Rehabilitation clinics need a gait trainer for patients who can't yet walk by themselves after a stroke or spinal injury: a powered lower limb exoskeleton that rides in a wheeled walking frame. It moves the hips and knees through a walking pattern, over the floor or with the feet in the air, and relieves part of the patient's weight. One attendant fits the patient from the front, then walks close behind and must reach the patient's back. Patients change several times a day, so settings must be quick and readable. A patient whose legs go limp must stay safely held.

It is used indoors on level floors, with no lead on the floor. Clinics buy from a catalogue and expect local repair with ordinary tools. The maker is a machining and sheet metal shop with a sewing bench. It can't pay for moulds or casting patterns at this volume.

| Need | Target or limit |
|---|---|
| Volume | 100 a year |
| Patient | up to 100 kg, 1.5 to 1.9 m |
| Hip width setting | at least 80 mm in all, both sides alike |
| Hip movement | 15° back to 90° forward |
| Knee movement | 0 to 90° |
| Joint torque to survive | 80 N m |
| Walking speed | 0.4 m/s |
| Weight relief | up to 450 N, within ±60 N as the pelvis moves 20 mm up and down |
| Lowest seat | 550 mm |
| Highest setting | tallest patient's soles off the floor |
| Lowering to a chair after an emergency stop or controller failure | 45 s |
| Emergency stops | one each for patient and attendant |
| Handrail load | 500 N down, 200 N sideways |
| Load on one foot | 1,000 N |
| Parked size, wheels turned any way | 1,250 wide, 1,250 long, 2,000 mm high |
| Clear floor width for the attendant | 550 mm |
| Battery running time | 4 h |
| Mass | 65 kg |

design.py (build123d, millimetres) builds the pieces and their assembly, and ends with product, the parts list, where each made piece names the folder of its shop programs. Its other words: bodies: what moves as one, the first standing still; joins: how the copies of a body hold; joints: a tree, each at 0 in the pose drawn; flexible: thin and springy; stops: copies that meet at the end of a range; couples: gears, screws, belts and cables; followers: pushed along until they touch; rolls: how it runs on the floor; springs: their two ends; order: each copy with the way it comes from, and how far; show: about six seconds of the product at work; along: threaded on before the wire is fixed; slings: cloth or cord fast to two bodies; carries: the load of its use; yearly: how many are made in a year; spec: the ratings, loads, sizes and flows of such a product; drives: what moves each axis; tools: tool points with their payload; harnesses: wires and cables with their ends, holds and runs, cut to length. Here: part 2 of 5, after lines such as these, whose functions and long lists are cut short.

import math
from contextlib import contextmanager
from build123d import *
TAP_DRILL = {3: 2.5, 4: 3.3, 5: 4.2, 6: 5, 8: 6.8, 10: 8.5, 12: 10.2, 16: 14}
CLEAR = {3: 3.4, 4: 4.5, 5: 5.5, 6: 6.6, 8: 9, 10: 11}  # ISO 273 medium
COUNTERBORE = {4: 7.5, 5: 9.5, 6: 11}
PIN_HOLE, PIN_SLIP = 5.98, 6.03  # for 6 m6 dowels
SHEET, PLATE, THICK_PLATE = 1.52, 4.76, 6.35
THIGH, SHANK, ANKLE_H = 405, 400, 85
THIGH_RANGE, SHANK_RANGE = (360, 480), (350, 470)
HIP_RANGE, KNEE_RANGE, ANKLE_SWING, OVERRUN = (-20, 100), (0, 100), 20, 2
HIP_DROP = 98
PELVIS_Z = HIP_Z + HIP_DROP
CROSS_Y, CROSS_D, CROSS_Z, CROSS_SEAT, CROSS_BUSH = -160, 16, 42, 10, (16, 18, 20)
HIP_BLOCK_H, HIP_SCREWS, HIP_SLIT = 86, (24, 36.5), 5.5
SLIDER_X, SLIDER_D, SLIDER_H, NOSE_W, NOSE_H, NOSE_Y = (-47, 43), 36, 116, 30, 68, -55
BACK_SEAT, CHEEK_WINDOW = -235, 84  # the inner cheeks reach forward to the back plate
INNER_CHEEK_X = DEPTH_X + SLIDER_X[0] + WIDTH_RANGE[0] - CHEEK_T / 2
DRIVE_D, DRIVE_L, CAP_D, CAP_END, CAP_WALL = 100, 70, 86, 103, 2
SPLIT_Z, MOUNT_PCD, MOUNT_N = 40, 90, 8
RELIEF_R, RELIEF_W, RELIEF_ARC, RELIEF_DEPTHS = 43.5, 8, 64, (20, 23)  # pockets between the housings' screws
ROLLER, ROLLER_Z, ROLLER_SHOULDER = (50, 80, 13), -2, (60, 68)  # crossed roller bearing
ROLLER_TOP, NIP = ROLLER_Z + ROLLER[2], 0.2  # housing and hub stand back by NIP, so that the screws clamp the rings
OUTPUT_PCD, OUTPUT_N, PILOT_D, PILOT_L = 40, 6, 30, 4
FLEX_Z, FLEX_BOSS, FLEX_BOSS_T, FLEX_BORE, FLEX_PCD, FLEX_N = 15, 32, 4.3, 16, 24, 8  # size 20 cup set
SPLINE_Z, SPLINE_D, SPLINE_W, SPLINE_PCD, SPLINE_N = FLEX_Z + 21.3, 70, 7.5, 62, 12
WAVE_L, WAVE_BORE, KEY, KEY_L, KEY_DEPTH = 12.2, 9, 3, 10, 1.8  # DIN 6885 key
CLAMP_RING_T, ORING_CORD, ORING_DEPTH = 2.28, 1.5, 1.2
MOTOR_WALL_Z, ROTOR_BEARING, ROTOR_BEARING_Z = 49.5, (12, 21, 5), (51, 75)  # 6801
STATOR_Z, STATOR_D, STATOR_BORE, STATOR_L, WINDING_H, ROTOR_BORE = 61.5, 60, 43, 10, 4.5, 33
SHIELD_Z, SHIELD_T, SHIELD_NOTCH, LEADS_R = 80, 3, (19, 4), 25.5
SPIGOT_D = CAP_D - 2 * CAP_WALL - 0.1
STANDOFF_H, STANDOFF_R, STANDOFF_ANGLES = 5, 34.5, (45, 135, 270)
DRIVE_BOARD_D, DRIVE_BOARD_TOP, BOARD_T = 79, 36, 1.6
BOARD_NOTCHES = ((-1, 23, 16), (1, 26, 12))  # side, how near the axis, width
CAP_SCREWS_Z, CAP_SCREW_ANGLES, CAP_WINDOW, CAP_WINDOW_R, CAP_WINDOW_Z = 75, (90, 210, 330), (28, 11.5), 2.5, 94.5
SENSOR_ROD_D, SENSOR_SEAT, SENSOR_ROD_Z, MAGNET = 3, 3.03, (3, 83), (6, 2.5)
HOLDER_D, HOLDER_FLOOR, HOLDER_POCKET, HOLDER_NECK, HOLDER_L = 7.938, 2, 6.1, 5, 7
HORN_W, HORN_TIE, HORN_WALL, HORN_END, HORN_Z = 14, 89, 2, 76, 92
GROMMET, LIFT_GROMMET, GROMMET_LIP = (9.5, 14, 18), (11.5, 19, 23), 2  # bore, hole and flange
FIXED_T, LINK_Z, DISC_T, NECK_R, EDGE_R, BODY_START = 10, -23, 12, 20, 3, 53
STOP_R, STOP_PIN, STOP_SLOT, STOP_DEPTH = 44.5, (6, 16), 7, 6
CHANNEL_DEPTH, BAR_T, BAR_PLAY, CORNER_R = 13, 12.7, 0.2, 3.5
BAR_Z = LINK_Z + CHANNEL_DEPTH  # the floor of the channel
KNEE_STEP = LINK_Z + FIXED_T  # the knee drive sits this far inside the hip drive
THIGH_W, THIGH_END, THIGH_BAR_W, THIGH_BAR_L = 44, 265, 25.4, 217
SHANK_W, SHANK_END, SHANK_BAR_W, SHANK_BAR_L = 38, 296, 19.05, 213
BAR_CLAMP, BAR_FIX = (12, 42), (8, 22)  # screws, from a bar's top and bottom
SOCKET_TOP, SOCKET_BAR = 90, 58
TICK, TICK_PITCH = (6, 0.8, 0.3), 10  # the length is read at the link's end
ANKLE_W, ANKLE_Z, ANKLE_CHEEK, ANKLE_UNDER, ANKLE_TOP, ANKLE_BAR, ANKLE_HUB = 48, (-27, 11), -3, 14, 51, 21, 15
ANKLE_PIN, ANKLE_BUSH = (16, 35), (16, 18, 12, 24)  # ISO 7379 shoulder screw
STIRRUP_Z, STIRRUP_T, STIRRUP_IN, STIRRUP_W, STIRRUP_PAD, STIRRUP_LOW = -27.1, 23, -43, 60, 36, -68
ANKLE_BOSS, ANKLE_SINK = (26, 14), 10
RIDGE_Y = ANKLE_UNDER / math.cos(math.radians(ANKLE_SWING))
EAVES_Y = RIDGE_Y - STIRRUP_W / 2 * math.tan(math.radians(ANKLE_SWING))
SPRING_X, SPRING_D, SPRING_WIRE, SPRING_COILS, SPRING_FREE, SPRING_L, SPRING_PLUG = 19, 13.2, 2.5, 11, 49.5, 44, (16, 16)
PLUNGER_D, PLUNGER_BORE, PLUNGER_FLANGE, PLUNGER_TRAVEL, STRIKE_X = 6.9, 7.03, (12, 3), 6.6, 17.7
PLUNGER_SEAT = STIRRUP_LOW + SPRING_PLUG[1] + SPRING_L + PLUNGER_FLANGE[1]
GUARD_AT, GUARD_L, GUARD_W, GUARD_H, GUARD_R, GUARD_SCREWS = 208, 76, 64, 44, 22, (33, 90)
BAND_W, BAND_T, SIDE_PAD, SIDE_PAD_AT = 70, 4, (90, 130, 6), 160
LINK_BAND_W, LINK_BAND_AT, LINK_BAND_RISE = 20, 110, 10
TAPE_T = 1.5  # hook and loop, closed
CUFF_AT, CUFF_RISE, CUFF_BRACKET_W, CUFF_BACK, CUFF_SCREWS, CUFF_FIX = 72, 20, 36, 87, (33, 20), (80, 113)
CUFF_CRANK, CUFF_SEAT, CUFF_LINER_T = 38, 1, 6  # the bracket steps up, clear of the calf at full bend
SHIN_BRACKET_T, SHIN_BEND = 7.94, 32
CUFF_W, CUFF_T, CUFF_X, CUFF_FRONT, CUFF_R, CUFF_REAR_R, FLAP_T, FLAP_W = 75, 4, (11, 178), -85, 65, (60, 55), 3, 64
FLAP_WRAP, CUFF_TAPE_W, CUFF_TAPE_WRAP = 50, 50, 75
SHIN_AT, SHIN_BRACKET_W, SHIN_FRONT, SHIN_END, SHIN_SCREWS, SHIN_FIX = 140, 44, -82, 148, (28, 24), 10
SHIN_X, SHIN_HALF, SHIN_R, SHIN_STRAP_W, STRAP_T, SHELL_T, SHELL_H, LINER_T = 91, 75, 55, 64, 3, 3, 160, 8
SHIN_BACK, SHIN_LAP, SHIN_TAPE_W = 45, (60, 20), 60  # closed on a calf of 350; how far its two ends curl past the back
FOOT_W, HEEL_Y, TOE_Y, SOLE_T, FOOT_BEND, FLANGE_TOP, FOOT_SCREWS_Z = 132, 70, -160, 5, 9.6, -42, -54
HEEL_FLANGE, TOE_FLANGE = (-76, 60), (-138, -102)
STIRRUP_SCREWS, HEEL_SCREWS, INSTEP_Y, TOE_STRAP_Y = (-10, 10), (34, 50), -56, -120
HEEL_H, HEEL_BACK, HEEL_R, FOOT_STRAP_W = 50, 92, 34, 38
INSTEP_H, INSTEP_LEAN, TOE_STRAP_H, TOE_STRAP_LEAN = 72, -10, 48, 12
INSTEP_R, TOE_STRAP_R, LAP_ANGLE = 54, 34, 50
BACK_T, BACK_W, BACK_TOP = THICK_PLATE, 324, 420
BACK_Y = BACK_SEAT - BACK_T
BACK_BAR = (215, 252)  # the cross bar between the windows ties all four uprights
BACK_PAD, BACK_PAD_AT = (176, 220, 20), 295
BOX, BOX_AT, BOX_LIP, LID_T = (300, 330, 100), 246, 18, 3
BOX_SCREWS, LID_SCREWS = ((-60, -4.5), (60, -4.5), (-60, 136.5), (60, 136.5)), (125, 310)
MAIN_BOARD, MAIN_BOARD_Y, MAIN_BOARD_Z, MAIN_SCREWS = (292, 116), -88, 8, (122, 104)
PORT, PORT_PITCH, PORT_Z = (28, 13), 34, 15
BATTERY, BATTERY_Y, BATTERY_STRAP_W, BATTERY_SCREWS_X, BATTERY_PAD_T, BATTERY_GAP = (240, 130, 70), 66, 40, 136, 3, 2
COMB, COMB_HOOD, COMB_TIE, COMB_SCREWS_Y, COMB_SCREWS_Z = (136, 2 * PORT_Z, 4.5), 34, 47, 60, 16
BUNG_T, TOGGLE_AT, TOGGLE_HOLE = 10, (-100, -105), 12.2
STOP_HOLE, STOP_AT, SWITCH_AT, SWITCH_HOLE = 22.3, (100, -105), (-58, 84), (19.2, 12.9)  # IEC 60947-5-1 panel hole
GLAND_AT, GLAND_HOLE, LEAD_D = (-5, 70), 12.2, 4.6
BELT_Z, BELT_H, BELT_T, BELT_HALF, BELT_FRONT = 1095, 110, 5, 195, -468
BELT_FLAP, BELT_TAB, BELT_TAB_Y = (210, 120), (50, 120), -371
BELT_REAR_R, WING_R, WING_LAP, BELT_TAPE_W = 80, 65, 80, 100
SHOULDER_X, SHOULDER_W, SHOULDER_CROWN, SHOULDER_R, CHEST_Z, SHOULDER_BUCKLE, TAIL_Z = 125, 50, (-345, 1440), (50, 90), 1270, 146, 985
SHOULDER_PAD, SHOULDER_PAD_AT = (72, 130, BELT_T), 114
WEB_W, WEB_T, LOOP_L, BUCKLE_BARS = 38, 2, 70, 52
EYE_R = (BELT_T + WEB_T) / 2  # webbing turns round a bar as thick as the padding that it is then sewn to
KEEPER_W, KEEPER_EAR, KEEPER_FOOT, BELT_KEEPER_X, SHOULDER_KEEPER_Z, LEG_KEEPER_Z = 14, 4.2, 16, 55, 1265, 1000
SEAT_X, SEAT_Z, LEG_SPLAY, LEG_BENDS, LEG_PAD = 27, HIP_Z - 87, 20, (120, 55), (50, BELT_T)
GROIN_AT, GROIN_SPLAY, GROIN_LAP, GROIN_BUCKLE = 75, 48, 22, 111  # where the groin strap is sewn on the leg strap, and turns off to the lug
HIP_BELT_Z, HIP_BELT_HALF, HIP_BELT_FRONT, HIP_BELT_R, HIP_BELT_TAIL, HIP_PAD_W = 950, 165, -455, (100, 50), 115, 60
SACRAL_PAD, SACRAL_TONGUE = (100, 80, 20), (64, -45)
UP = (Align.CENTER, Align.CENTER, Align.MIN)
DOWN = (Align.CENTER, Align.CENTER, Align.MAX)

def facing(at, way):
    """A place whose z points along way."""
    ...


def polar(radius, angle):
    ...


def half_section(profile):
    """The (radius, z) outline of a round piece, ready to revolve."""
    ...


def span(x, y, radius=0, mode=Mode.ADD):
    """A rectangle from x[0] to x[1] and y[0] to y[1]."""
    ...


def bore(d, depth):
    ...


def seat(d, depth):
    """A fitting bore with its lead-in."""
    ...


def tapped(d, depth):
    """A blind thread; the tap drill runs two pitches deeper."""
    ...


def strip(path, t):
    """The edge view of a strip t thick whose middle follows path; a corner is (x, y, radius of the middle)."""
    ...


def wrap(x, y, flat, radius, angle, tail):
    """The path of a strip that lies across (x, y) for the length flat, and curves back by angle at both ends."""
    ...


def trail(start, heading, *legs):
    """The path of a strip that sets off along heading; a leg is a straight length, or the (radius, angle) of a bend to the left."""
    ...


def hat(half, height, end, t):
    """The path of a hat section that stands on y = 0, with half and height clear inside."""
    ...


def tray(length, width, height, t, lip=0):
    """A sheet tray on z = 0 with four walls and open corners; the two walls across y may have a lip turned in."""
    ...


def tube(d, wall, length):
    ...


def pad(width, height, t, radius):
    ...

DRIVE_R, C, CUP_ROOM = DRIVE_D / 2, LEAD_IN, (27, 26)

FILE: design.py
GEAR_HOUSING_PROFILE = [
    (ROLLER[1] / 2 + C, NIP), (DRIVE_R - C, NIP), (DRIVE_R, NIP + C), (DRIVE_R, SPLIT_Z - 0.3), (DRIVE_R - 0.3, SPLIT_Z),
    (SPLINE_D / 2 + 2, SPLIT_Z), (SPLINE_D / 2 + 2, SPLIT_Z - ORING_DEPTH), (SPLINE_D / 2, SPLIT_Z - ORING_DEPTH),  # O-ring
    (SPLINE_D / 2, SPLINE_Z), (CUP_ROOM[0], SPLINE_Z), CUP_ROOM, (ROLLER_SHOULDER[1] / 2, CUP_ROOM[1]),  # circular spline, room for the cup
    (ROLLER_SHOULDER[1] / 2, ROLLER_TOP), (ROLLER[1] / 2, ROLLER_TOP), (ROLLER[1] / 2, NIP + C)]  # output bearing


def relief_pockets(depth):
    with BuildSketch(Plane.XY.offset(SPLIT_Z)) as pockets:
        for middle in range(45, 360, 90):
            SlotArc(Edge.make_three_point_arc(*[polar(RELIEF_R, middle + k * RELIEF_ARC / 2) for k in (-1, 0, 1)]), RELIEF_W)
    extrude(pockets.sketch, depth, dir=(0, 0, 1), mode=Mode.SUBTRACT)


def make_gear_housing():
    with BuildPart() as housing:
        revolve(half_section(GEAR_HOUSING_PROFILE))
        relief_pockets(-RELIEF_DEPTHS[0])
        with Locations(Rot(180, 0, 0)):
            with PolarLocations(MOUNT_PCD / 2, MOUNT_N, 180 / MOUNT_N):
                tapped(4, 12)
            with PolarLocations(MOUNT_PCD / 2, 4):
                CounterBoreHole(CLEAR[4] / 2, COUNTERBORE[4] / 2, 4.5)
        with Locations((0, 0, SPLINE_Z)), PolarLocations(SPLINE_PCD / 2, SPLINE_N):
            bore(3, SPLINE_Z - CUP_ROOM[1])
    return housing.part


GRIP = 0.006  # on the radius of an N7 seat
MOTOR_HOUSING_PROFILE = [
    (SPLINE_D / 2 + 0.3, SPLIT_Z), (DRIVE_R - 0.3, SPLIT_Z), (DRIVE_R, SPLIT_Z + 0.3), (DRIVE_R, DRIVE_L - 3), (DRIVE_R - 3, DRIVE_L),
    (SPIGOT_D / 2, DRIVE_L), (SPIGOT_D / 2, SHIELD_Z - C), (SPIGOT_D / 2 - C, SHIELD_Z),  # spigot for the cap
    (STATOR_D / 2 + C, SHIELD_Z), (STATOR_D / 2 + 0.025, SHIELD_Z - C), (STATOR_D / 2 + 0.025, STATOR_Z), (STATOR_D / 2 - 0.8, STATOR_Z),  # stator, bonded
    (STATOR_D / 2 - 0.8, 56), (ROTOR_BEARING[1] / 2 + C, 56), (ROTOR_BEARING[1] / 2 - GRIP, 56 - C), (ROTOR_BEARING[1] / 2 - GRIP, ROTOR_BEARING_Z[0]), (9, ROTOR_BEARING_Z[0]),  # front bearing
    (9, MOTOR_WALL_Z), (SPLINE_D / 2, MOTOR_WALL_Z), (SPLINE_D / 2, SPLIT_Z + 0.3)]  # centres on the circular spline
STANDOFFS = [polar(STANDOFF_R, a) for a in STANDOFF_ANGLES]


def cap_screws(radius):
    return [facing((*polar(radius, a), CAP_SCREWS_Z), (*polar(1, a), 0)) for a in CAP_SCREW_ANGLES]


def make_motor_housing():
    with BuildPart() as housing:
        revolve(half_section(MOTOR_HOUSING_PROFILE))
        relief_pockets(RELIEF_DEPTHS[1])
        with Locations(Pos(0, 0, SPLIT_Z) * Rot(180, 0, 0)), PolarLocations(MOUNT_PCD / 2, 4):
            tapped(4, 11)
        with Locations(*[(x, y, SHIELD_Z) for x, y in STANDOFFS]):
            tapped(3, 7)
        with Locations(*cap_screws(SPIGOT_D / 2)):
            tapped(3, 7)
    return housing.part


SHIELD_SEAT = ROTOR_BEARING_Z[1] + ROTOR_BEARING[2] + 0.3  # the rear bearing floats
END_SHIELD_PROFILE = [
    (ROTOR_BEARING[1] / 2 + C, ROTOR_BEARING_Z[1]), (14, ROTOR_BEARING_Z[1]), (14, SHIELD_Z - 2), (STATOR_D / 2 - C, SHIELD_Z - 2), (STATOR_D / 2, SHIELD_Z - 2 + C), (STATOR_D / 2, SHIELD_Z),
    (40, SHIELD_Z), (40, SHIELD_Z + SHIELD_T - C), (40 - C, SHIELD_Z + SHIELD_T), (9, SHIELD_Z + SHIELD_T),
    (9, SHIELD_SEAT), (ROTOR_BEARING[1] / 2, SHIELD_SEAT), (ROTOR_BEARING[1] / 2, ROTOR_BEARING_Z[1] + C)]


def make_end_shield():
    with BuildPart() as shield:
        revolve(half_section(END_SHIELD_PROFILE))
        with BuildSketch(Plane.XY.offset(SHIELD_Z + SHIELD_T)):
            with Locations(*STANDOFFS):
                Circle(CLEAR[3] / 2)
            for side, _, width in BOARD_NOTCHES:  # ways for the phase and Hall leads
                span((side * SHIELD_NOTCH[0], side * 50), (-width / 2 - 1, width / 2 + 1), SHIELD_NOTCH[1])
        extrude(amount=-10, mode=Mode.SUBTRACT)
    return shield.part


CAP_IN = CAP_D / 2 - CAP_WALL
DRIVE_CAP_PROFILE = [(CAP_IN + C, DRIVE_L), (CAP_D / 2, DRIVE_L), (CAP_D / 2, CAP_END - 1.5), (CAP_D / 2 - 1.5, CAP_END), (0, CAP_END),
                     (0, CAP_END - CAP_WALL), (CAP_IN, CAP_END - CAP_WALL), (CAP_IN, DRIVE_L + C)]


def make_drive_cap():
    with BuildPart() as cap:
        revolve(half_section(DRIVE_CAP_PROFILE))
        with BuildSketch(Plane.XZ):
            with Locations((0, CAP_WINDOW_Z)):
                RectangleRounded(*CAP_WINDOW, CAP_WINDOW_R)
        extrude(amount=-CAP_D, mode=Mode.SUBTRACT)
        with Locations(*cap_screws(CAP_D / 2)):
            bore(CLEAR[3], 2 * CAP_WALL)
    return cap.part


def make_cable_horn():
    """A hood, bedded in silicone over the cap's window; the cables leave by a grommet, and are tied to its finger."""
    tip, floor, top, half = HORN_TIE + 6, HORN_Z - GROMMET[2] / 2, HORN_Z - GROMMET[0] / 2 - 0.5, CAP_WINDOW[0] / 2
    with BuildPart() as horn:
        with BuildSketch(Plane.YZ) as side:
            Polygon((CAP_IN, DRIVE_L), (DRIVE_R, DRIVE_L), (HORN_END, floor - 5), (tip, floor - 5), (tip, top), (HORN_TIE - 6, top), (HORN_TIE - 9, floor - 0.5), (CAP_IN, floor - 0.5), align=None)
            fillet(side.vertices().group_by(Axis.X)[-1], 2)
            span((HORN_TIE - 2.5, HORN_TIE + 2.5), (DRIVE_L, floor - 3), mode=Mode.SUBTRACT)
        extrude(amount=HORN_W / 2, both=True)
        for wall, mode in ((HORN_WALL, Mode.ADD), (0, Mode.SUBTRACT)):
            with BuildSketch(Plane.XY.offset(floor - wall)) as hood:
                wide, narrow, end = half + 1 + wall, GROMMET[2] / 2 + 1 + wall, HORN_END - HORN_WALL + wall
                Polygon((-wide, DRIVE_BOARD_TOP), (wide, DRIVE_BOARD_TOP), (narrow, end), (-narrow, end), align=None)
                fillet(hood.vertices().group_by(Axis.Y)[-1], 1 + wall)
            extrude(amount=GROMMET[2] + 2 * wall, mode=mode)
        Cylinder(CAP_D / 2, CAP_END, align=UP, mode=Mode.SUBTRACT)
        with Locations(facing((0, HORN_END, HORN_Z), (0, 1, 0))):
            bore(GROMMET[1], HORN_WALL)
        with Locations(cap_screws(tip)[0]):
            CounterBoreHole(CLEAR[3] / 2, 3.25, tip - CAP_D / 2 - HORN_WALL, tip)
    return horn.part


HUB_TOP, FIT = FLEX_Z + 3.5, 0.01  # FIT: what a pilot's radius gives up to slide home
OUTPUT_HUB_PROFILE = [
    (0, ROLLER_Z - PILOT_L), (PILOT_D / 2 - C, ROLLER_Z - PILOT_L), (PILOT_D / 2 - FIT, ROLLER_Z - PILOT_L + C), (PILOT_D / 2 - FIT, ROLLER_Z + NIP),  # pilot for the link
    (ROLLER[0] / 2 - C, ROLLER_Z + NIP), (ROLLER[0] / 2, ROLLER_Z + NIP + C), (ROLLER[0] / 2, ROLLER_TOP), (ROLLER_SHOULDER[0] / 2, ROLLER_TOP), (ROLLER_SHOULDER[0] / 2, FLEX_Z - 1),
    (FLEX_BOSS / 2, FLEX_Z - 1), (FLEX_BOSS / 2, FLEX_Z), (FLEX_BORE / 2 - FIT, FLEX_Z), (FLEX_BORE / 2 - FIT, HUB_TOP - C), (FLEX_BORE / 2 - C, HUB_TOP), (0, HUB_TOP)]


def make_output_hub():
    with BuildPart() as hub:
        revolve(half_section(OUTPUT_HUB_PROFILE))
        Hole(SENSOR_SEAT / 2)
        with Locations((0, 0, FLEX_Z)), PolarLocations(FLEX_PCD / 2, FLEX_N):
            tapped(5, 11)
        with Locations(Pos(0, 0, ROLLER_Z) * Rot(180, 0, 0)), PolarLocations(OUTPUT_PCD / 2, OUTPUT_N):
            tapped(5, 11)
    return hub.part


def make_clamp_ring():
    with BuildPart() as ring:
        with BuildSketch():
            Circle(FLEX_BOSS / 2 + 1)
            Circle(6, mode=Mode.SUBTRACT)
            with PolarLocations(FLEX_PCD / 2, FLEX_N):
                Circle(CLEAR[5] / 2, mode=Mode.SUBTRACT)
        extrude(amount=CLAMP_RING_T)
    return ring.part


SHAFT_NOSE, SHAFT_END, SHAFT_BORE, CIRCLIP_GROOVE = SPLINE_Z - 3, ROTOR_BEARING_Z[1] + ROTOR_BEARING[2], 3.6, (8.6, 1.1)  # DIN 471
ROTOR_Z, SHAFT_HOLLOW = (STATOR_Z - 2, STATOR_Z + STATOR_L + 2), (6.5, 28)
ROTOR_SHAFT_PROFILE = [
    (0, SHAFT_NOSE), (WAVE_BORE / 2 - C, SHAFT_NOSE), (WAVE_BORE / 2 - FIT, SHAFT_NOSE + C), (WAVE_BORE / 2 - FIT, SPLINE_Z + WAVE_L),  # wave generator
    (5.7, SPLINE_Z + WAVE_L), (6, SPLINE_Z + WAVE_L + 0.3), (6, 56), (7.2, 56), (7.2, 58), (18, 58), (18, ROTOR_Z[0]),  # front bearing, shoulder
    (ROTOR_BORE / 2 - 0.02, ROTOR_Z[0]), (ROTOR_BORE / 2 - 0.02, ROTOR_Z[1] - C), (ROTOR_BORE / 2 - C, ROTOR_Z[1]),  # rotor, bonded
    (7.2, ROTOR_Z[1]), (7.2, ROTOR_BEARING_Z[1]), (6, ROTOR_BEARING_Z[1]), (6, SHAFT_END - C), (6 - C, SHAFT_END), (0, SHAFT_END)]


def make_rotor_shaft():
    with BuildPart() as shaft:
        revolve(half_section(ROTOR_SHAFT_PROFILE))
        with Locations((0, 0, SHAFT_END)):
            bore(SHAFT_BORE, SHAFT_END)
            bore(*SHAFT_HOLLOW)
        with BuildSketch(Plane.XY.offset(SPLINE_Z)):
            Circle(WAVE_BORE)
            Circle(CIRCLIP_GROOVE[0] / 2, mode=Mode.SUBTRACT)
        extrude(amount=-CIRCLIP_GROOVE[1], mode=Mode.SUBTRACT)
        with BuildSketch(Plane.XZ.offset(KEY_DEPTH - WAVE_BORE / 2)):
            with Locations((0, SPLINE_Z + WAVE_L / 2)):
                SlotOverall(KEY_L, KEY, rotation=90)
        extrude(amount=-KEY, mode=Mode.SUBTRACT)
    return shaft.part


def make_sensor_rod():
    with BuildPart() as rod:
        Cylinder(SENSOR_ROD_D / 2, SENSOR_ROD_Z[1] - SENSOR_ROD_Z[0], align=UP)
    return rod.part


MAGNET_HOLDER_PROFILE = [(0, -HOLDER_L), (HOLDER_NECK / 2, -HOLDER_L), (HOLDER_NECK / 2, -HOLDER_FLOOR), (HOLDER_D / 2, -HOLDER_FLOOR), (HOLDER_D / 2, MAGNET[1]), (0, MAGNET[1])]


def make_magnet_holder():
    """It centres the encoder's solid magnet on the end of the sensor rod, at z = 0; both are bonded in with epoxy."""
    with BuildPart() as holder:
        revolve(half_section(MAGNET_HOLDER_PROFILE))
        with Locations((0, 0, MAGNET[1])):
            seat(HOLDER_POCKET, MAGNET[1])
        with Locations(facing((0, 0, -HOLDER_L), (0, 0, -1))):
            seat(SENSOR_SEAT, HOLDER_L)
    return holder.part


def make_drive_board():
    with BuildPart() as board:
        with BuildSketch():
            Circle(DRIVE_BOARD_D / 2)
            span((-30, 30), (DRIVE_BOARD_TOP, 50), mode=Mode.SUBTRACT)
            for side, near, width in BOARD_NOTCHES:
                span((side * near, side * 50), (-width / 2, width / 2), 1, Mode.SUBTRACT)
            with Locations(*STANDOFFS):
                Circle(3.2 / 2, mode=Mode.SUBTRACT)
        extrude(amount=BOARD_T)
    return board.part


# ---- Links


def paddle(width, end):
    """The outline of a link: the drive's disc, blended into a neck that runs to y = end."""
    with BuildSketch() as outline:
        Circle(DRIVE_R)
        span((-width / 2, width / 2), (0, end))
        fillet(outline.vertices().filter_by(lambda v: 10 < abs(v.Y) < DRIVE_R), NECK_R)
        fillet(outline.vertices().filter_by(lambda v: abs(v.Y - end) < 1), 5)
    return outline.sketch


def raised_body(part, width, y, z):
    """The thick, round-edged part of a link, beyond the drive."""
    with BuildSketch(Plane.XY.offset(z[0])) as outline:
        span((-width / 2, width / 2), y, 5)
    extrude(outline.sketch, z[1] - z[0])
    fillet(part.edges().group_by(Axis.Z)[-1], EDGE_R)


def bar_channel(width, y, z):
    with BuildSketch(Plane.XY.offset(z[0])) as outline:
        span((-(width + BAR_PLAY) / 2, (width + BAR_PLAY) / 2), y, CORNER_R)
    extrude(outline.sketch, z[1] - z[0], mode=Mode.SUBTRACT)


def fixed_ring(travel):
    """Clamps the output bearing's outer ring, and has a stop pin hole for either leg."""
    seat(ROLLER[1], -ROLLER_Z)
    with Locations(Pos(0, 0, -FIXED_T) * Rot(180, 0, 0)):
        seat(ROLLER_SHOULDER[1], FIXED_T)
        with PolarLocations(MOUNT_PCD / 2, MOUNT_N, 180 / MOUNT_N):
            CounterBoreHole(CLEAR[4] / 2, COUNTERBORE[4] / 2, 4.2, FIXED_T)
    with Locations(*[polar(STOP_R, 90 + side * sum(travel) / 2) for side in (1, -1)]):
        bore(PIN_HOLE, FIXED_T)


def make_hip_plate():
    with BuildPart() as plate:
        extrude(paddle(THIGH_W, HIP_DROP + HIP_BLOCK_H / 2), -FIXED_T)
        fixed_ring(HIP_RANGE)
        with Locations((0, HIP_DROP)), GridLocations(*HIP_SCREWS, 2, 3):
            bore(CLEAR[6], FIXED_T)
    return plate.part


def make_knee_plate():
    top = ROLLER_Z - KNEE_STEP
    with BuildPart() as plate:
        extrude(paddle(THIGH_W, SOCKET_TOP), -FIXED_T)
        raised_body(plate, THIGH_W, (BODY_START, SOCKET_TOP), (0, top))
        fixed_ring(KNEE_RANGE)
        with BuildSketch(Plane.XY.offset(-FIXED_T)):
            span((-THIGH_W / 2, THIGH_W / 2), (BODY_START, SOCKET_TOP), 5)  # holds the cuff bracket off the thigh link
        extrude(amount=-CUFF_SEAT)
        bar_channel(THIGH_BAR_W, (SOCKET_BAR - CORNER_R, SOCKET_TOP + 10), (-FIXED_T - CUFF_SEAT, BAR_Z - KNEE_STEP))
        with Locations(*[(0, SOCKET_BAR + y, top) for y in BAR_FIX]):
            bore(CLEAR[6], top)
        with Locations(Pos(0, CUFF_AT, -FIXED_T - CUFF_SEAT) * Rot(180, 0, 0)), GridLocations(*CUFF_SCREWS, 2, 2):
            tapped(4, 9)
    return plate.part


def moving_link(part, width, end, bar_w, bar_top, travel):
    """A link on a drive's output; bar_top is where its bar starts at the shortest and the longest setting."""
    extrude(Pos(0, 0, LINK_Z) * paddle(width, -end), DISC_T)
    raised_body(part, width, (-BODY_START, -end), (LINK_Z + DISC_T, ROLLER_Z))
    with Locations((0, 0, ROLLER_Z)):
        Cylinder(ROLLER_SHOULDER[0] / 2, ROLLER_Z - LINK_Z, align=DOWN)  # clamps the inner ring, and runs in the seal
        seat(PILOT_D, PILOT_L + 0.5)
    with Locations(Pos(0, 0, LINK_Z) * Rot(180, 0, 0)), PolarLocations(OUTPUT_PCD / 2, OUTPUT_N):
        CounterBoreHole(CLEAR[5] / 2, COUNTERBORE[5] / 2, 5.5)
    sweep_angle = travel[1] - travel[0] + 2 * OVERRUN - math.degrees((STOP_SLOT - STOP_PIN[0]) / STOP_R)
    with BuildSketch(Plane.XY.offset(LINK_Z + DISC_T)) as stop_slot:
        SlotArc(Edge.make_three_point_arc(*[polar(STOP_R, 90 + k * sweep_angle / 2) for k in (-1, 0, 1)]), STOP_SLOT)
    extrude(stop_slot.sketch, STOP_DEPTH, dir=(0, 0, -1), mode=Mode.SUBTRACT)
    bar_channel(bar_w, (2 * CORNER_R - bar_top[0], -end - 10), (LINK_Z, BAR_Z))
    first, last = bar_top[0] + BAR_CLAMP[0], bar_top[1] + BAR_CLAMP[1]
    with BuildSketch() as clamp_slot:
        with Locations((0, -(first + last) / 2)):
            SlotOverall(last - first + 6, CLEAR[6], rotation=90)
    extrude(clamp_slot.sketch, LINK_Z, mode=Mode.SUBTRACT)


def make_thigh_link():
    with BuildPart() as link:
        moving_link(link, THIGH_W, THIGH_END, THIGH_BAR_W, [length - SOCKET_BAR - THIGH_BAR_L for length in THIGH_RANGE], HIP_RANGE)
        with Locations((0, -GUARD_AT, ROLLER_Z)), GridLocations(*GUARD_SCREWS, 2, 2):
            tapped(4, 9)
    return link.part


def make_shank_link():
    with BuildPart() as link:
        moving_link(link, SHANK_W, SHANK_END, SHANK_BAR_W, [length - ANKLE_BAR - SHANK_BAR_L for length in SHANK_RANGE], KNEE_RANGE)
        with Locations(Pos(0, -SHIN_AT, LINK_Z) * Rot(180, 0, 0)), GridLocations(*SHIN_SCREWS, 2, 2):
            tapped(4, 9)
    return link.part


THIGH_TICKS = [length - THIGH_END - SOCKET_BAR for length in range(THIGH_RANGE[0], THIGH_RANGE[1] + 1, TICK_PITCH)]
SHANK_TICKS = [length - SHANK_END - ANKLE_BAR for length in range(SHANK_RANGE[0], SHANK_RANGE[1] + 1, TICK_PITCH)]


def sliding_bar(width, length, ticks):
    with BuildPart() as bar:
        Box(width, length, BAR_T, align=(Align.CENTER, Align.MIN, Align.MAX))
        with Locations(*[(0, y) for y in BAR_FIX], *[(0, length - y) for y in BAR_CLAMP]):
            bore(6, BAR_T)
        with BuildSketch(Plane.YZ.offset(width / 2)), Locations(*[(y, -BAR_T / 2) for y in ticks]):
            SlotOverall(*TICK[:2], rotation=90)
        extrude(amount=-TICK[2], mode=Mode.SUBTRACT)
    return bar.part


def make_thigh_bar():
    return sliding_bar(THIGH_BAR_W, THIGH_BAR_L, THIGH_TICKS)


def make_shank_bar():
    return sliding_bar(SHANK_BAR_W, SHANK_BAR_L, SHANK_TICKS)


ANKLE_PIN_Z, SPRING_Z = STIRRUP_Z - 1.2, STIRRUP_Z + STIRRUP_T / 2


def make_ankle_block():
    with BuildPart() as block:
        with BuildSketch(Plane.XY.offset(ANKLE_Z[0])) as outline:
            span((-ANKLE_W / 2, ANKLE_W / 2), (ANKLE_UNDER, ANKLE_TOP))
            fillet(outline.vertices().group_by(Axis.Y)[-1], 7)
            span((-ANKLE_HUB, ANKLE_HUB), (0, ANKLE_UNDER))
            Circle(ANKLE_HUB)
            fillet(outline.vertices().filter_by(lambda v: abs(v.Y - ANKLE_UNDER) < 1 and abs(v.X) < SPRING_X), 8)
        extrude(amount=ANKLE_Z[1] - ANKLE_Z[0])
        with Locations((0, ANKLE_UNDER, ANKLE_CHEEK)):
            Box(ANKLE_W, ANKLE_W, ANKLE_W, align=(Align.CENTER, Align.MAX, Align.MAX), mode=Mode.SUBTRACT)  # the stirrup swings here
        bar_channel(SHANK_BAR_W, (ANKLE_BAR - CORNER_R, ANKLE_TOP + 10), (ANKLE_Z[0], BAR_Z))
        with Locations(*[(0, ANKLE_BAR + y, ANKLE_Z[1]) for y in BAR_FIX]):
            CounterBoreHole(CLEAR[6] / 2, COUNTERBORE[6] / 2, ANKLE_SINK)
        with Locations((0, 0, ANKLE_Z[1])):
            Cylinder(ANKLE_BOSS[0] / 2, ANKLE_BOSS[1], align=UP)  # the pin's thread shares the foot's side moment with its seat
        Hole(12 / 2)
        with Locations(facing((0, 0, ANKLE_CHEEK), (0, 0, -1))):
            seat(ANKLE_PIN[0], ANKLE_PIN_Z + ANKLE_PIN[1] - ANKLE_CHEEK)
        with Locations(*[facing((x, ANKLE_UNDER, SPRING_Z), (0, -1, 0)) for x in (-STRIKE_X, STRIKE_X)]):
            bore(PIN_HOLE, ANKLE_TOP - ANKLE_UNDER)  # the plungers bear on the ends of two hardened pins
    return block.part


def make_stirrup():
    wide = STIRRUP_W / 2
    with BuildPart() as stirrup:
        with BuildSketch(Plane.XY.offset(STIRRUP_Z)) as outline:
            Polygon((wide, EAVES_Y), (0, RIDGE_Y), (-wide, EAVES_Y), (-wide, STIRRUP_LOW), (wide, STIRRUP_LOW), align=None)
            fillet(outline.vertices().filter_by(lambda v: v.Y < EAVES_Y + 1), 2)
            fillet(outline.vertices().group_by(Axis.Y)[-1], 30)  # the two slopes stop the ankle, flat on the block
            span((-8, 8), (FLANGE_TOP + 5, -15), 6, Mode.SUBTRACT)
        extrude(amount=STIRRUP_T)
        with BuildSketch(Plane.XY.offset(STIRRUP_IN)):
            span((-STIRRUP_PAD / 2, STIRRUP_PAD / 2), (STIRRUP_LOW, FLANGE_TOP + 2), 6)  # leaves room for the wearer's ankle
        extrude(amount=STIRRUP_Z - STIRRUP_IN)
        with Locations(*[facing((0, 0, SPRING_Z + side * STIRRUP_T / 2), (0, 0, side)) for side in (1, -1)]):
            seat(ANKLE_BUSH[1], STIRRUP_T)
        with Locations(*[facing((x, STIRRUP_LOW, SPRING_Z), (0, -1, 0)) for x in (-SPRING_X, SPRING_X)]):
            bore(SPRING_PLUG[0], SPRING_PLUG[1] + 4)
            bore(TAP_DRILL[SPRING_PLUG[0]], PLUNGER_SEAT - STIRRUP_LOW)
            bore(PLUNGER_BORE, RIDGE_Y - STIRRUP_LOW)
        with Locations(*[facing((x, FOOT_SCREWS_Z, STIRRUP_IN), (0, 0, -1)) for x in STIRRUP_SCREWS]):
            tapped(6, 12)
    return stirrup.part


PLUNGER_TIP, PLUNGER_END = ANKLE_UNDER - PLUNGER_SEAT, PLUNGER_TRAVEL - PLUNGER_FLANGE[1] - SPRING_L
PLUNGER_PROFILE = [(0, PLUNGER_END), (PLUNGER_D / 2 - C, PLUNGER_END), (PLUNGER_D / 2, PLUNGER_END + C), (PLUNGER_D / 2, -PLUNGER_FLANGE[1]), (PLUNGER_FLANGE[0] / 2, -PLUNGER_FLANGE[1]),
                   (PLUNGER_FLANGE[0] / 2, 0), (PLUNGER_D / 2, 0), (PLUNGER_D / 2, PLUNGER_TIP), (0, PLUNGER_TIP)]
PLUNGER_ROUND = 3


def make_ankle_plunger():
    """Its flange seats in the stirrup when the foot is level, so that the two springs never work against each other."""
    with BuildPart() as plunger:
        revolve(half_section(PLUNGER_PROFILE))
        fillet(plunger.edges().filter_by(GeomType.CIRCLE).sort_by(Axis.Z)[-1], PLUNGER_ROUND)
    return plunger.part


def make_ankle_spring():
    """It works at every step: EN 10270-1 DH wire, ends ground, shot peened."""
    return tube(SPRING_D, SPRING_WIRE, SPRING_L)


def make_clamp_cover():
    with BuildPart() as cover:
        with BuildSketch(Plane.XZ) as section:
            span((-GUARD_W / 2, GUARD_W / 2), (0, GUARD_H))
            fillet(section.vertices().group_by(Axis.Y)[-1], GUARD_R)
            offset(amount=-2.5, mode=Mode.SUBTRACT)
        extrude(amount=GUARD_L / 2, both=True)
        with BuildSketch():
            span((-THIGH_W / 2, THIGH_W / 2), (GUARD_AT - THIGH_END, GUARD_SCREWS[1] / 2 + 6), 5)
            with GridLocations(*GUARD_SCREWS, 2, 2):
                Circle(CLEAR[4] / 2, mode=Mode.SUBTRACT)
        extrude(amount=3)
        with BuildSketch():
            span((-7.5, 7.5), (GUARD_AT - THIGH_END + 10, GUARD_L), 3)  # the clamp screws pass here
        extrude(amount=3, mode=Mode.SUBTRACT)
        with BuildSketch(Plane.XY.offset(GUARD_H)):
            Rectangle(9, GUARD_L)  # a straight key reaches them at every length
        extrude(amount=-5, mode=Mode.SUBTRACT)
    return cover.part


# ---- Cuffs and feet


def over_cover(gap, t, width, low):
    """A strip that lies round the clamp cover, gap away from it."""
    out = gap + t / 2
    x, top, radius = GUARD_W / 2 + out, GUARD_H + out, GUARD_R + out
    with BuildPart() as band:
        extrude(Plane.XZ * strip([(-x, low), (-x, top, radius), (x, top, radius), (x, low)], t), width / 2, both=True)
    return band.part


def make_thigh_band():
    return over_cover(TAPE_T, BAND_T, BAND_W, LINK_Z - ROLLER_Z)


def make_side_pad():
    return pad(*SIDE_PAD, 20)


def make_link_band():
    """It arches over the upper end of the thigh link's clamp slot."""
    x, top = (THIGH_W + WEB_T) / 2, ROLLER_Z + LINK_BAND_RISE
    with BuildPart() as strap:
        extrude(Plane.XZ * strip([(-x, LINK_Z), (-x, top, 14), (x, top, 14), (x, LINK_Z)], WEB_T), LINK_BAND_W / 2, both=True)
    return strap.part


CUFF_END = CUFF_X[1] - CUFF_REAR_R[1]


def make_right_cuff_bracket():
    mid, foot = THICK_PLATE / 2, 24
    with BuildPart() as bracket:
        extrude(Pos(0, 0, CUFF_CRANK) * strip([(mid, 0), (mid, CUFF_BACK + mid, 62), (CUFF_END, CUFF_BACK + mid)], THICK_PLATE), CUFF_BRACKET_W / 2, both=True)
        with BuildSketch(Plane.YZ):
            span((-foot, foot), (-CUFF_BRACKET_W / 2, CUFF_CRANK + CUFF_BRACKET_W / 2), 5)
            with GridLocations(*CUFF_SCREWS, 2, 2):
                Circle(CLEAR[4] / 2, mode=Mode.SUBTRACT)
        extrude(amount=THICK_PLATE)
        fillet(bracket.edges().filter_by(Axis.X).sort_by_distance((mid, foot, CUFF_CRANK - CUFF_BRACKET_W / 2))[0], 3.5)
        fillet(bracket.edges().filter_by(Axis.Y).group_by(Axis.X)[-1], 6)
        with Locations(*[facing((x, CUFF_BACK, CUFF_CRANK), (0, -1, 0)) for x in CUFF_FIX]):
            bore(4, THICK_PLATE)
    return bracket.part


def make_left_cuff_bracket():
    with BuildPart() as bracket:
        mirror(make_right_cuff_bracket(), Plane.XY)
    return bracket.part


def cuff_screws(d, levels=(CUFF_RISE - CUFF_CRANK, CUFF_CRANK - CUFF_RISE)):
    """A pair of holes for either leg."""
    with Locations(*[facing((x, CUFF_BACK, z), (0, 1, 0)) for x in CUFF_FIX for z in levels]):
        bore(d, 30)


CUFF_FLAT, CUFF_LAYERS = CUFF_X[1] - CUFF_X[0] - 2 * CUFF_R, CUFF_T + TAPE_T + FLAP_T


def make_thigh_cuff():
    """Its inner wing slides under the outer one by up to 135 more, so that it closes on a thigh of 390 to 520."""
    (outer, inner), back, over, under = CUFF_X, CUFF_BACK - CUFF_T / 2, CUFF_FRONT - CUFF_LAYERS / 2, CUFF_FRONT + CUFF_LAYERS / 2
    path = [(sum(CUFF_X) / 2, over), (outer, over, CUFF_R), (outer, back, CUFF_REAR_R[0]), (inner, back, CUFF_REAR_R[1]), (inner, under, CUFF_R), (outer + CUFF_R, under)]
    with BuildPart() as cuff:
        extrude(strip(path, CUFF_T), CUFF_W / 2, both=True)
        cuff_screws(CLEAR[4])
    return cuff.part


def inside_cuff(gap, t):
    """The edge view of a layer behind the thigh, gap inside the cuff."""
    depth = (CUFF_T + t) / 2 + gap
    outer, inner, back = CUFF_X[0] + depth, CUFF_X[1] - depth, CUFF_BACK - CUFF_T / 2 - depth
    return strip([(outer, 15), (outer, back, CUFF_REAR_R[0] - depth), (inner, back, CUFF_REAR_R[1] - depth), (inner, 15)], t)


def make_cuff_shell():
    with BuildPart() as shell:
        extrude(inside_cuff(0, SHELL_T), CUFF_BRACKET_W / 2, both=True)
        cuff_screws(CLEAR[4], [0])
    return shell.part


def make_cuff_liner():
    with BuildPart() as liner:
        extrude(inside_cuff(SHELL_T, CUFF_LINER_T), CUFF_W / 2, both=True)
        cuff_screws(10)
    return liner.part


def make_cuff_tape():
    """Its loop half runs round the whole inner wing; the hooks are on the flap."""
    out, front = (CUFF_T + TAPE_T) / 2, CUFF_FRONT + CUFF_LAYERS / 2
    side = CUFF_BACK - CUFF_T / 2 - CUFF_REAR_R[1] - CUFF_R - front
    with BuildPart() as tape:
        path = trail((CUFF_X[0] + CUFF_R, front - out), 0, CUFF_FLAT, (CUFF_R + out, 90), side, (CUFF_REAR_R[1] + out, CUFF_TAPE_WRAP), 2)
        extrude(strip(path, TAPE_T), CUFF_TAPE_W / 2, both=True)
    return tape.part


FLAP_Y = CUFF_FRONT + (CUFF_T + FLAP_T - CUFF_LAYERS) / 2

def make_cuff_flap():
    """Sewn inside the outer wing, and hooked on the inner one."""
    middle = (sum(CUFF_X) / 2, FLAP_Y)
    sewn = trail(middle, 180, CUFF_FLAT / 2, (CUFF_R - (CUFF_T + FLAP_T) / 2, -FLAP_WRAP), 1)
    hooked = trail(middle, 0, CUFF_FLAT / 2, (CUFF_R + (CUFF_T + FLAP_T) / 2 + TAPE_T, FLAP_WRAP), 6)
    with BuildPart() as flap:
        extrude(strip(sewn[:0:-1] + hooked[1:], FLAP_T), FLAP_W / 2, both=True)
    return flap.part


def shin_screws(d):
    with Locations(*[facing((SHIN_X + x, SHIN_FRONT - SHIN_BRACKET_T, 0), (0, -1, 0)) for x in (-SHIN_FIX, SHIN_FIX)]):
        bore(d, 30)


def make_shin_bracket():
    mid = SHIN_BRACKET_T / 2
    with BuildPart() as bracket:
        extrude(strip([(mid, 22), (mid, SHIN_FRONT - mid, SHIN_BEND + mid), (SHIN_END, SHIN_FRONT - mid)], SHIN_BRACKET_T), SHIN_BRACKET_W / 2, both=True)
        fillet(bracket.edges().filter_by(Axis.Y).group_by(Axis.X)[-1], 6)
        with Locations(Plane.YZ.offset(SHIN_BRACKET_T)), GridLocations(*SHIN_SCREWS, 2, 2):
            bore(CLEAR[4], SHIN_BRACKET_T)
        shin_screws(4)
        with BuildSketch(Plane.XZ.offset(-SHIN_FRONT)):
            with Locations((SHIN_END - 12, 0), (SHIN_END - 30, 0)):
                SlotOverall(28, 8, rotation=90)
        extrude(amount=SHIN_BRACKET_T, mode=Mode.SUBTRACT)
    return bracket.part


SHIN_FLAT, SHIN_LAYERS = 2 * (SHIN_HALF - SHIN_R), STRAP_T + TAPE_T


def under_lap(out):
    """The start of a path along the shin strap's inner end, out from its middle."""
    return trail((SHIN_X, SHIN_BACK + out), 0, SHIN_FLAT / 2, (SHIN_R - SHIN_LAYERS + out, -SHIN_LAP[0]), 1)[:0:-1] + [(SHIN_X - SHIN_HALF - out, SHIN_BACK + out, SHIN_R + out)]


def make_shin_strap():
    """It laps by 120 behind the calf, takes in 80 and lets out 50: calves of 270 to 400."""
    outer, inner, front, lap = SHIN_X - SHIN_HALF, SHIN_X + SHIN_HALF, SHIN_FRONT + STRAP_T / 2, SHIN_BACK + SHIN_LAYERS
    tongue = trail((SHIN_X, lap), 180, SHIN_FLAT / 2, (SHIN_R + SHIN_LAYERS, SHIN_LAP[1]), 6)[1:]
    with BuildPart() as strap:
        extrude(strip([*under_lap(0), (outer, front, SHIN_R), (inner, front, SHIN_R), (inner, lap, SHIN_R), *tongue], STRAP_T), SHIN_STRAP_W / 2, both=True)
        shin_screws(CLEAR[4])
    return strap.part


def make_shin_tape():
    """Its loop half runs on to the shin shell's edge."""
    path = under_lap(SHIN_LAYERS / 2)
    with BuildPart() as tape:
        extrude(strip([*path, (path[-1][0], SHIN_FRONT + STRAP_T / 2 + SHIN_R)], TAPE_T), SHIN_TAPE_W / 2, both=True)
    return tape.part


def shin_layer(depth, t, height, hole):
    """A layer inside the shin strap; depth is from the strap's middle to its own."""
    with BuildPart() as layer:
        extrude(strip(wrap(SHIN_X, SHIN_FRONT + STRAP_T / 2 + depth, 2 * (SHIN_HALF - SHIN_R), SHIN_R - depth, 90, 12), t), height / 2, both=True)
        shin_screws(hole)
    return layer.part


def make_shin_shell():
    return shin_layer((STRAP_T + SHELL_T) / 2, SHELL_T, SHELL_H, CLEAR[4])


def make_shin_liner():
    return shin_layer((STRAP_T + LINER_T) / 2 + SHELL_T, LINER_T, SHELL_H + 8, 10)


def make_foot_plate():
    floor, inside, x = SOLE_T - ANKLE_H, FOOT_W / 2 - THICK_PLATE - FOOT_BEND, (FOOT_W - THICK_PLATE) / 2
    mid = THICK_PLATE / 2
    with BuildPart() as plate:
        with BuildSketch(Plane.XY.offset(floor)):
            span((3 - inside, inside - 3), (TOE_Y, HEEL_Y), 9)
        extrude(amount=THICK_PLATE)
        trough = strip([(-x, FLANGE_TOP), (-x, floor + mid, FOOT_BEND + mid), (x, floor + mid, FOOT_BEND + mid), (x, FLANGE_TOP)], THICK_PLATE)
        for front, rear in (HEEL_FLANGE, TOE_FLANGE):
            extrude(Plane.XZ.offset(-front) * trough, rear - front, dir=(0, 1, 0))
        with Locations(*[facing((0, y, FOOT_SCREWS_Z), (1, 0, 0)) for y in STIRRUP_SCREWS]):
            Hole(CLEAR[6] / 2)
        with Locations(*[facing((0, y, FOOT_SCREWS_Z), (1, 0, 0)) for y in (*HEEL_SCREWS, INSTEP_Y, TOE_STRAP_Y)]):
            Hole(4 / 2)
    return plate.part


def make_sole():
    return pad(FOOT_W - 6, HEEL_Y - TOE_Y, SOLE_T, 25)


def make_heel_cup():
    x = (FOOT_W + SHELL_T) / 2
    with BuildPart() as cup:
        extrude(strip([(-x, 24), (-x, HEEL_BACK, HEEL_R), (x, HEEL_BACK, HEEL_R), (x, 24)], SHELL_T), HEEL_H / 2, both=True)
        fillet(cup.edges().filter_by(Axis.X).group_by(Axis.Y)[0], 8)
        with Locations(*[facing((0, y, 0), (1, 0, 0)) for y in HEEL_SCREWS]):
            Hole(CLEAR[4] / 2)
    return cup.part


def over_foot(height, radius, out):
    """The start of a path that laps over a foot strap, out from its middle."""
    return [(u, height + out - v, *bend) for u, v, *bend in wrap(0, 0, FOOT_W + STRAP_T - 2 * radius, radius + out, LAP_ANGLE, 6)[:2]]


def foot_strap(height, radius, tongue=False):
    """One half of a strap; the tongue laps over the other half with hook and loop."""
    x, out = (FOOT_W + STRAP_T) / 2, STRAP_T + TAPE_T
    path = [*over_foot(height, radius, out), (x, height + out, radius), (x, -12)] if tongue else [(-x, -12), (-x, height, radius), (x - radius, height)]
    with BuildPart() as strap:
        extrude(Plane.XZ * strip(path, STRAP_T), FOOT_STRAP_W / 2, both=True)
        with Locations(Plane.YZ):
            Hole(CLEAR[4] / 2)
    return strap.part


def make_foot_tape(height, radius):
    out = (STRAP_T + TAPE_T) / 2
    with BuildPart() as tape:
        extrude(Plane.XZ * strip([*over_foot(height, radius, out), ((FOOT_W + STRAP_T) / 2 - radius, height + out)], TAPE_T), FOOT_STRAP_W / 2, both=True)
    return tape.part


def make_instep_strap():
    return foot_strap(INSTEP_H, INSTEP_R)


def make_instep_tongue():
    return foot_strap(INSTEP_H, INSTEP_R, tongue=True)


def make_toe_strap():
    return foot_strap(TOE_STRAP_H, TOE_STRAP_R)


def make_toe_tongue():
    return foot_strap(TOE_STRAP_H, TOE_STRAP_R, tongue=True)


# ---- Back plate, control box and harness

BACK_THREADS = [(x, BOX_AT + y) for x, y in BOX_SCREWS] + [(side * BATTERY_SCREWS_X, BOX_AT + BATTERY_Y) for side in (1, -1)]
BACK = Plane((0, BACK_SEAT, PELVIS_Z), (1, 0, 0), (0, -1, 0)).location
LEG_KEEPER_X = SEAT_X + (LEG_KEEPER_Z - SEAT_Z) * math.tan(math.radians(LEG_SPLAY))
KEEPERS = {(name, s): (width, Pos(s * x, z - PELVIS_Z) * Rot(0, 0, s * turn)) for s in (1, -1) for name, width, x, z, turn in (
    ("leg", WEB_W, LEG_KEEPER_X, LEG_KEEPER_Z, -LEG_SPLAY), ("chest", BELT_H, BELT_KEEPER_X, BELT_Z, 90), ("shoulder", WEB_W, SHOULDER_X, SHOULDER_KEEPER_Z, 0))}


def keeper_screws(width):
    return [Pos(side * (width / 2 + KEEPER_FOOT - 5), 0) for side in (1, -1)]


def make_back_plate():
    with BuildPart() as plate:
        with BuildSketch() as outline:
            span((-BACK_W / 2, BACK_W / 2), (-SLIDER_H / 2, BOX_AT + BATTERY_Y + 14))  # up to the battery strap's screws
            span((-118, 118), (0, BACK_TOP))
            span((-38, 38), (65, BACK_BAR[0]), mode=Mode.SUBTRACT)
            span((-100, 100), (-SLIDER_H, 20), mode=Mode.SUBTRACT)
            span((-SACRAL_TONGUE[0] / 2, SACRAL_TONGUE[0] / 2), (SACRAL_TONGUE[1], 30))
            for side in (1, -1):
                span((side * 85, side * 140), (110, BACK_BAR[0]), mode=Mode.SUBTRACT)
            span((-88, 88), (BACK_BAR[1], 372), mode=Mode.SUBTRACT)
            fillet(outline.vertices(), 12)
            with GridLocations(2 * INNER_CHEEK_X, 2 * CROSS_Z, 2, 2):
                Circle(CLEAR[8] / 2, mode=Mode.SUBTRACT)
            with Locations(*BACK_THREADS, *[place * at for width, place in KEEPERS.values() for at in keeper_screws(width)]):
                Circle(5 / 2, mode=Mode.SUBTRACT)
        extrude(amount=BACK_T)
    return plate.part


def make_back_pad():
    return pad(*BACK_PAD, 25)


STOP_PLACE = Pos(*STOP_AT, BOX[2] + LID_T) * Rot(0, 0, 90)
TOGGLE_PLACE = Pos(*TOGGLE_AT, BOX[2]) * Rot(0, 0, 90)
GLAND_PLACE = Plane((-BOX[0] / 2, *GLAND_AT), (0, 1, 0), (-1, 0, 0)).location
SWITCH_PLACE = Plane((SWITCH_AT[0], BOX[1] / 2, SWITCH_AT[1]), (1, 0, 0), (0, 1, 0)).location


def make_control_box():
    with BuildPart() as box:
        tray(*BOX, SHEET, BOX_LIP)
        with Locations(*[(x, y - BOX_AT, SHEET) for x, y in BACK_THREADS]):
            bore(CLEAR[5], SHEET)
        with Locations((0, MAIN_BOARD_Y, SHEET)), GridLocations(*MAIN_SCREWS, 3, 2):
            bore(4.2, SHEET)  # clinch standoffs
        with Locations((0, 0, BOX[2])), GridLocations(*LID_SCREWS, 3, 2):
            bore(CLINCH[4][0], SHEET)
        with BuildSketch(Plane.YZ):
            with Locations((MAIN_BOARD_Y, PORT_Z)), GridLocations(PORT_PITCH, 0, 3, 1):
                RectangleRounded(*PORT, 2)
            with Locations((MAIN_BOARD_Y, COMB_SCREWS_Z)), GridLocations(2 * COMB_SCREWS_Y, 0, 2, 1):
                Circle(CLINCH[4][0] / 2)
        extrude(amount=BOX[0], both=True, mode=Mode.SUBTRACT)
        with Locations(GLAND_PLACE):
            bore(GLAND_HOLE, SHEET)
        with Locations(SWITCH_PLACE):
            Box(*SWITCH_HOLE, SHEET, align=DOWN, mode=Mode.SUBTRACT)
    return box.part


def comb(grommets, bung=None):
    """A hood, bedded in silicone over the windows of one wall; each cable leaves by a grommet, and is tied to a finger."""
    ends = min(grommets) - PORT[0] / 2, max(grommets) + PORT[0] / 2
    with BuildPart() as part:
        with BuildSketch(Plane.YZ):
            span((-COMB[0] / 2, COMB[0] / 2), (0, COMB[1]), 4)
            with Locations((0, COMB_SCREWS_Z)), GridLocations(2 * COMB_SCREWS_Y, 0, 2, 1):
                Circle(CLEAR[5] / 2, mode=Mode.SUBTRACT)
            if bung:
                with Locations((bung, PORT_Z)):
                    RectangleRounded(*PORT, 2, mode=Mode.SUBTRACT)
        extrude(amount=COMB[2])
        for wall, mode in ((HORN_WALL, Mode.ADD), (0, Mode.SUBTRACT)):
            with BuildSketch(Plane.YZ):
                span((ends[0] - wall, ends[1] + wall), (3.5 - wall, COMB[1] - 3.5 + wall), 2 + wall)
            extrude(amount=COMB_HOOD - HORN_WALL + wall, mode=mode)
        for y, (cable, hole, _) in grommets.items():
            with Locations(facing((COMB_HOOD, y, PORT_Z), (1, 0, 0))):
                bore(hole, HORN_WALL)
            with BuildSketch(Plane.XZ.offset(-y)) as finger:
                top = PORT_Z - cable / 2 - 0.5
                Polygon((16, 3), (16, 0), (COMB_HOOD, -3), (COMB_TIE + 6, -3), (COMB_TIE + 6, top), (COMB_TIE - 6, top), (COMB_TIE - 9, 3), align=None)
                fillet(finger.vertices().group_by(Axis.X)[-1], 2)
                span((COMB_TIE - 2.5, COMB_TIE + 2.5), (-3, 0), mode=Mode.SUBTRACT)
            extrude(amount=HORN_W / 2, both=True)
    return part.part


COMB_GROMMETS = {1: {PORT_PITCH: GROMMET, 0: GROMMET, -PORT_PITCH: LIFT_GROMMET}, -1: {-PORT_PITCH: GROMMET, 0: GROMMET}}


def make_cable_comb():
    return comb(COMB_GROMMETS[1])


def make_charger_comb():
    return comb(COMB_GROMMETS[-1], bung=PORT_PITCH)


def make_charger_bung():
    return pad(PORT[0] + 0.4, PORT[1] + 0.4, BUNG_T, 2.2)


def make_box_lid():
    with BuildPart() as lid:  # plastic, for the radio
        with BuildSketch():
            RectangleRounded(*BOX[:2], 4)
            with GridLocations(*LID_SCREWS, 3, 2):
                Circle(CLEAR[5] / 2, mode=Mode.SUBTRACT)
            with GridLocations(16, 250, 9, 2):
                SlotOverall(30, 4, rotation=90, mode=Mode.SUBTRACT)  # vents
            with Locations(STOP_AT):
                Circle(STOP_HOLE / 2, mode=Mode.SUBTRACT)
            with Locations(TOGGLE_AT):
                Circle(TOGGLE_HOLE / 2, mode=Mode.SUBTRACT)
        extrude(amount=LID_T)
    return lid.part


def make_battery_pad():
    return pad(BATTERY[0] - 10, BATTERY[1] - 10, BATTERY_PAD_T, 5)  # the strap squeezes it by a third


def make_battery_strap():
    with BuildPart() as strap:
        extrude(Plane.XZ * strip(hat(BATTERY[0] / 2 + 0.3, BATTERY[2] + BATTERY_GAP, BATTERY_SCREWS_X + 9, SHEET), SHEET), BATTERY_STRAP_W / 2, both=True)
        with GridLocations(2 * BATTERY_SCREWS_X, 0, 2, 1):
            Hole(CLEAR[6] / 2)
    return strap.part


def make_main_board():
    with BuildPart() as board:
        with BuildSketch():
            RectangleRounded(*MAIN_BOARD, 2)
            with GridLocations(*MAIN_SCREWS, 3, 2):
                Circle(3.2 / 2, mode=Mode.SUBTRACT)
        extrude(amount=BOARD_T)
    return board.part


BELT_END = BELT_TAB_Y - BELT_TAB[0] / 2


def make_chest_belt():
    """Its tabbed ends hook anywhere on the two wings: each takes in up to 160, so that it closes on a trunk of 750 to 1100."""
    back = BACK_Y - BELT_T / 2
    path = [(-BELT_HALF, BELT_END), (-BELT_HALF, back, BELT_REAR_R), (BELT_HALF, back, BELT_REAR_R), (BELT_HALF, BELT_END)]
    with BuildPart() as belt:
        extrude(strip(path, BELT_T), BELT_H / 2, both=True)
    return belt.part


def wing_layer(out, t, width):
    """The chest belt's left wing, or what lies on it, out from its middle."""
    x, y = BELT_HALF - BELT_T - TAPE_T + out, BELT_FRONT - out
    with BuildPart() as layer:
        extrude(strip([(10, y), (x, y, WING_R + out), (x, BELT_END + WING_LAP)], t), width / 2, both=True)
    return layer.part


def make_belt_wing():
    return wing_layer(0, BELT_T, BELT_H)


def make_belt_tape():
    return wing_layer((BELT_T + TAPE_T) / 2, TAPE_T, BELT_TAPE_W)


def make_belt_flap():
    return pad(*BELT_FLAP, BELT_T, 10)


def make_belt_tab():
    return pad(*BELT_TAB, FLAP_T, 4)


def keeper(width, gap):
    """A bridge over a strap; its feet seat on the back plate, so that no screw goes through cloth."""
    half = width / 2 + 1
    with BuildPart() as part:
        with BuildSketch():
            RectangleRounded(2 * (half + KEEPER_FOOT), KEEPER_W, 4)
            with Locations(*keeper_screws(width)):
                Circle(CLEAR[5] / 2, mode=Mode.SUBTRACT)
        extrude(amount=KEEPER_EAR)
        Box(2 * (half + 4.5), KEEPER_W, gap + BELT_T, align=UP)
        Box(2 * half, KEEPER_W, gap, align=UP, mode=Mode.SUBTRACT)
    return part.part


def make_strap_keeper():
    return keeper(WEB_W, WEB_T)


BELT_GAP = BELT_T - 1


def make_belt_keeper():
    return keeper(BELT_H, BELT_GAP)


LUMBAR_PAD = (160, BELT_H, 10)


def make_lumbar_pad():
    return pad(*LUMBAR_PAD, 15)


def make_sacral_pad():
    return pad(*SACRAL_PAD, 15)


def eye(bar, way, side):
    """The two corners by which webbing, coming along way on the given side of a bar, turns back round it."""
    ahead, aside = Vector(*bar) + Vector(*way) * EYE_R, Vector(*side) * EYE_R
    return [(p.X, p.Y, EYE_R) for p in (ahead + aside, ahead - aside)]


def upright_strap(path, t=WEB_T, width=WEB_W):
    with BuildPart() as strap:
        extrude(Plane.YZ * strip(path, t), width / 2, both=True)
    return strap.part


def make_webbing_loop():
    return upright_strap([(-EYE_R, -LOOP_L), *eye((0, 0), (0, 1), (-1, 0)), (EYE_R, -LOOP_L)])


KEEPER_Y, CHEST_Y = BACK_Y - WEB_T - BELT_T / 2, BELT_FRONT - TAPE_T - 2 * EYE_R
CHEST_SLOPE = math.degrees(math.atan2(SHOULDER_CROWN[0] - CHEST_Y, SHOULDER_CROWN[1] - CHEST_Z))


def down_chest(distance):
    """The (y, z) of the shoulder strap, so far down from its crown."""
    down, ahead = polar(distance, CHEST_SLOPE)
    return SHOULDER_CROWN[0] - ahead, SHOULDER_CROWN[1] - down


def make_shoulder_strap():
    return upright_strap([(KEEPER_Y, SHOULDER_KEEPER_Z + 10), (KEEPER_Y, SHOULDER_CROWN[1], SHOULDER_R[0]), (*SHOULDER_CROWN, SHOULDER_R[1]), down_chest(SHOULDER_BUCKLE - BUCKLE_BARS / 2 - 8)], BELT_T, SHOULDER_W)


def make_shoulder_pad():
    return pad(*SHOULDER_PAD, 12)


def make_adjusting_strap():
    """Sewn to a wing of the chest belt; a pull on its tail draws the shoulder strap down by up to 200."""
    mitre, (up, back) = EYE_R * math.tan(math.radians(CHEST_SLOPE / 2)), polar(1, CHEST_SLOPE)
    turn = eye(down_chest(SHOULDER_BUCKLE + BUCKLE_BARS / 2), (back, up), (up, -back))
    return upright_strap([(CHEST_Y + EYE_R, BELT_Z), (CHEST_Y + EYE_R, CHEST_Z - mitre, 90 - EYE_R), *turn, (CHEST_Y - EYE_R, CHEST_Z + mitre, 90 + EYE_R), (CHEST_Y - EYE_R, TAIL_Z)])


def up_leg_strap(z):
    return (z - SEAT_Z) / math.cos(math.radians(LEG_SPLAY))


GROIN_Y = HIP_BELT_FRONT - WEB_T


def under_seat(depth):
    """The two bends of a leg strap, or of what lies depth inside it."""
    return [(KEEPER_Y + EYE_R - depth, depth, LEG_BENDS[0] - depth), (HIP_BELT_FRONT + EYE_R + depth, depth, LEG_BENDS[1] - depth)]


def make_leg_strap():
    """From its keeper under the seat to the groin strap; the rear eye is sewn shut through the hip belt."""
    rear = eye((KEEPER_Y, up_leg_strap(LEG_KEEPER_Z) + KEEPER_W / 2), (0, 1), (-1, 0))
    return upright_strap([(KEEPER_Y - EYE_R, up_leg_strap(HIP_BELT_Z - HIP_PAD_W / 2)), *rear, *under_seat(0), (HIP_BELT_FRONT + EYE_R, GROIN_AT + GROIN_LAP)])


def make_groin_strap():
    """Box-stitched on the leg strap; a pull on its tail draws the seat up."""
    return upright_strap([(EYE_R, -GROIN_LAP), *eye((0, GROIN_BUCKLE - BUCKLE_BARS / 2), (0, 1), (1, 0)), (-EYE_R, -GROIN_LAP)])
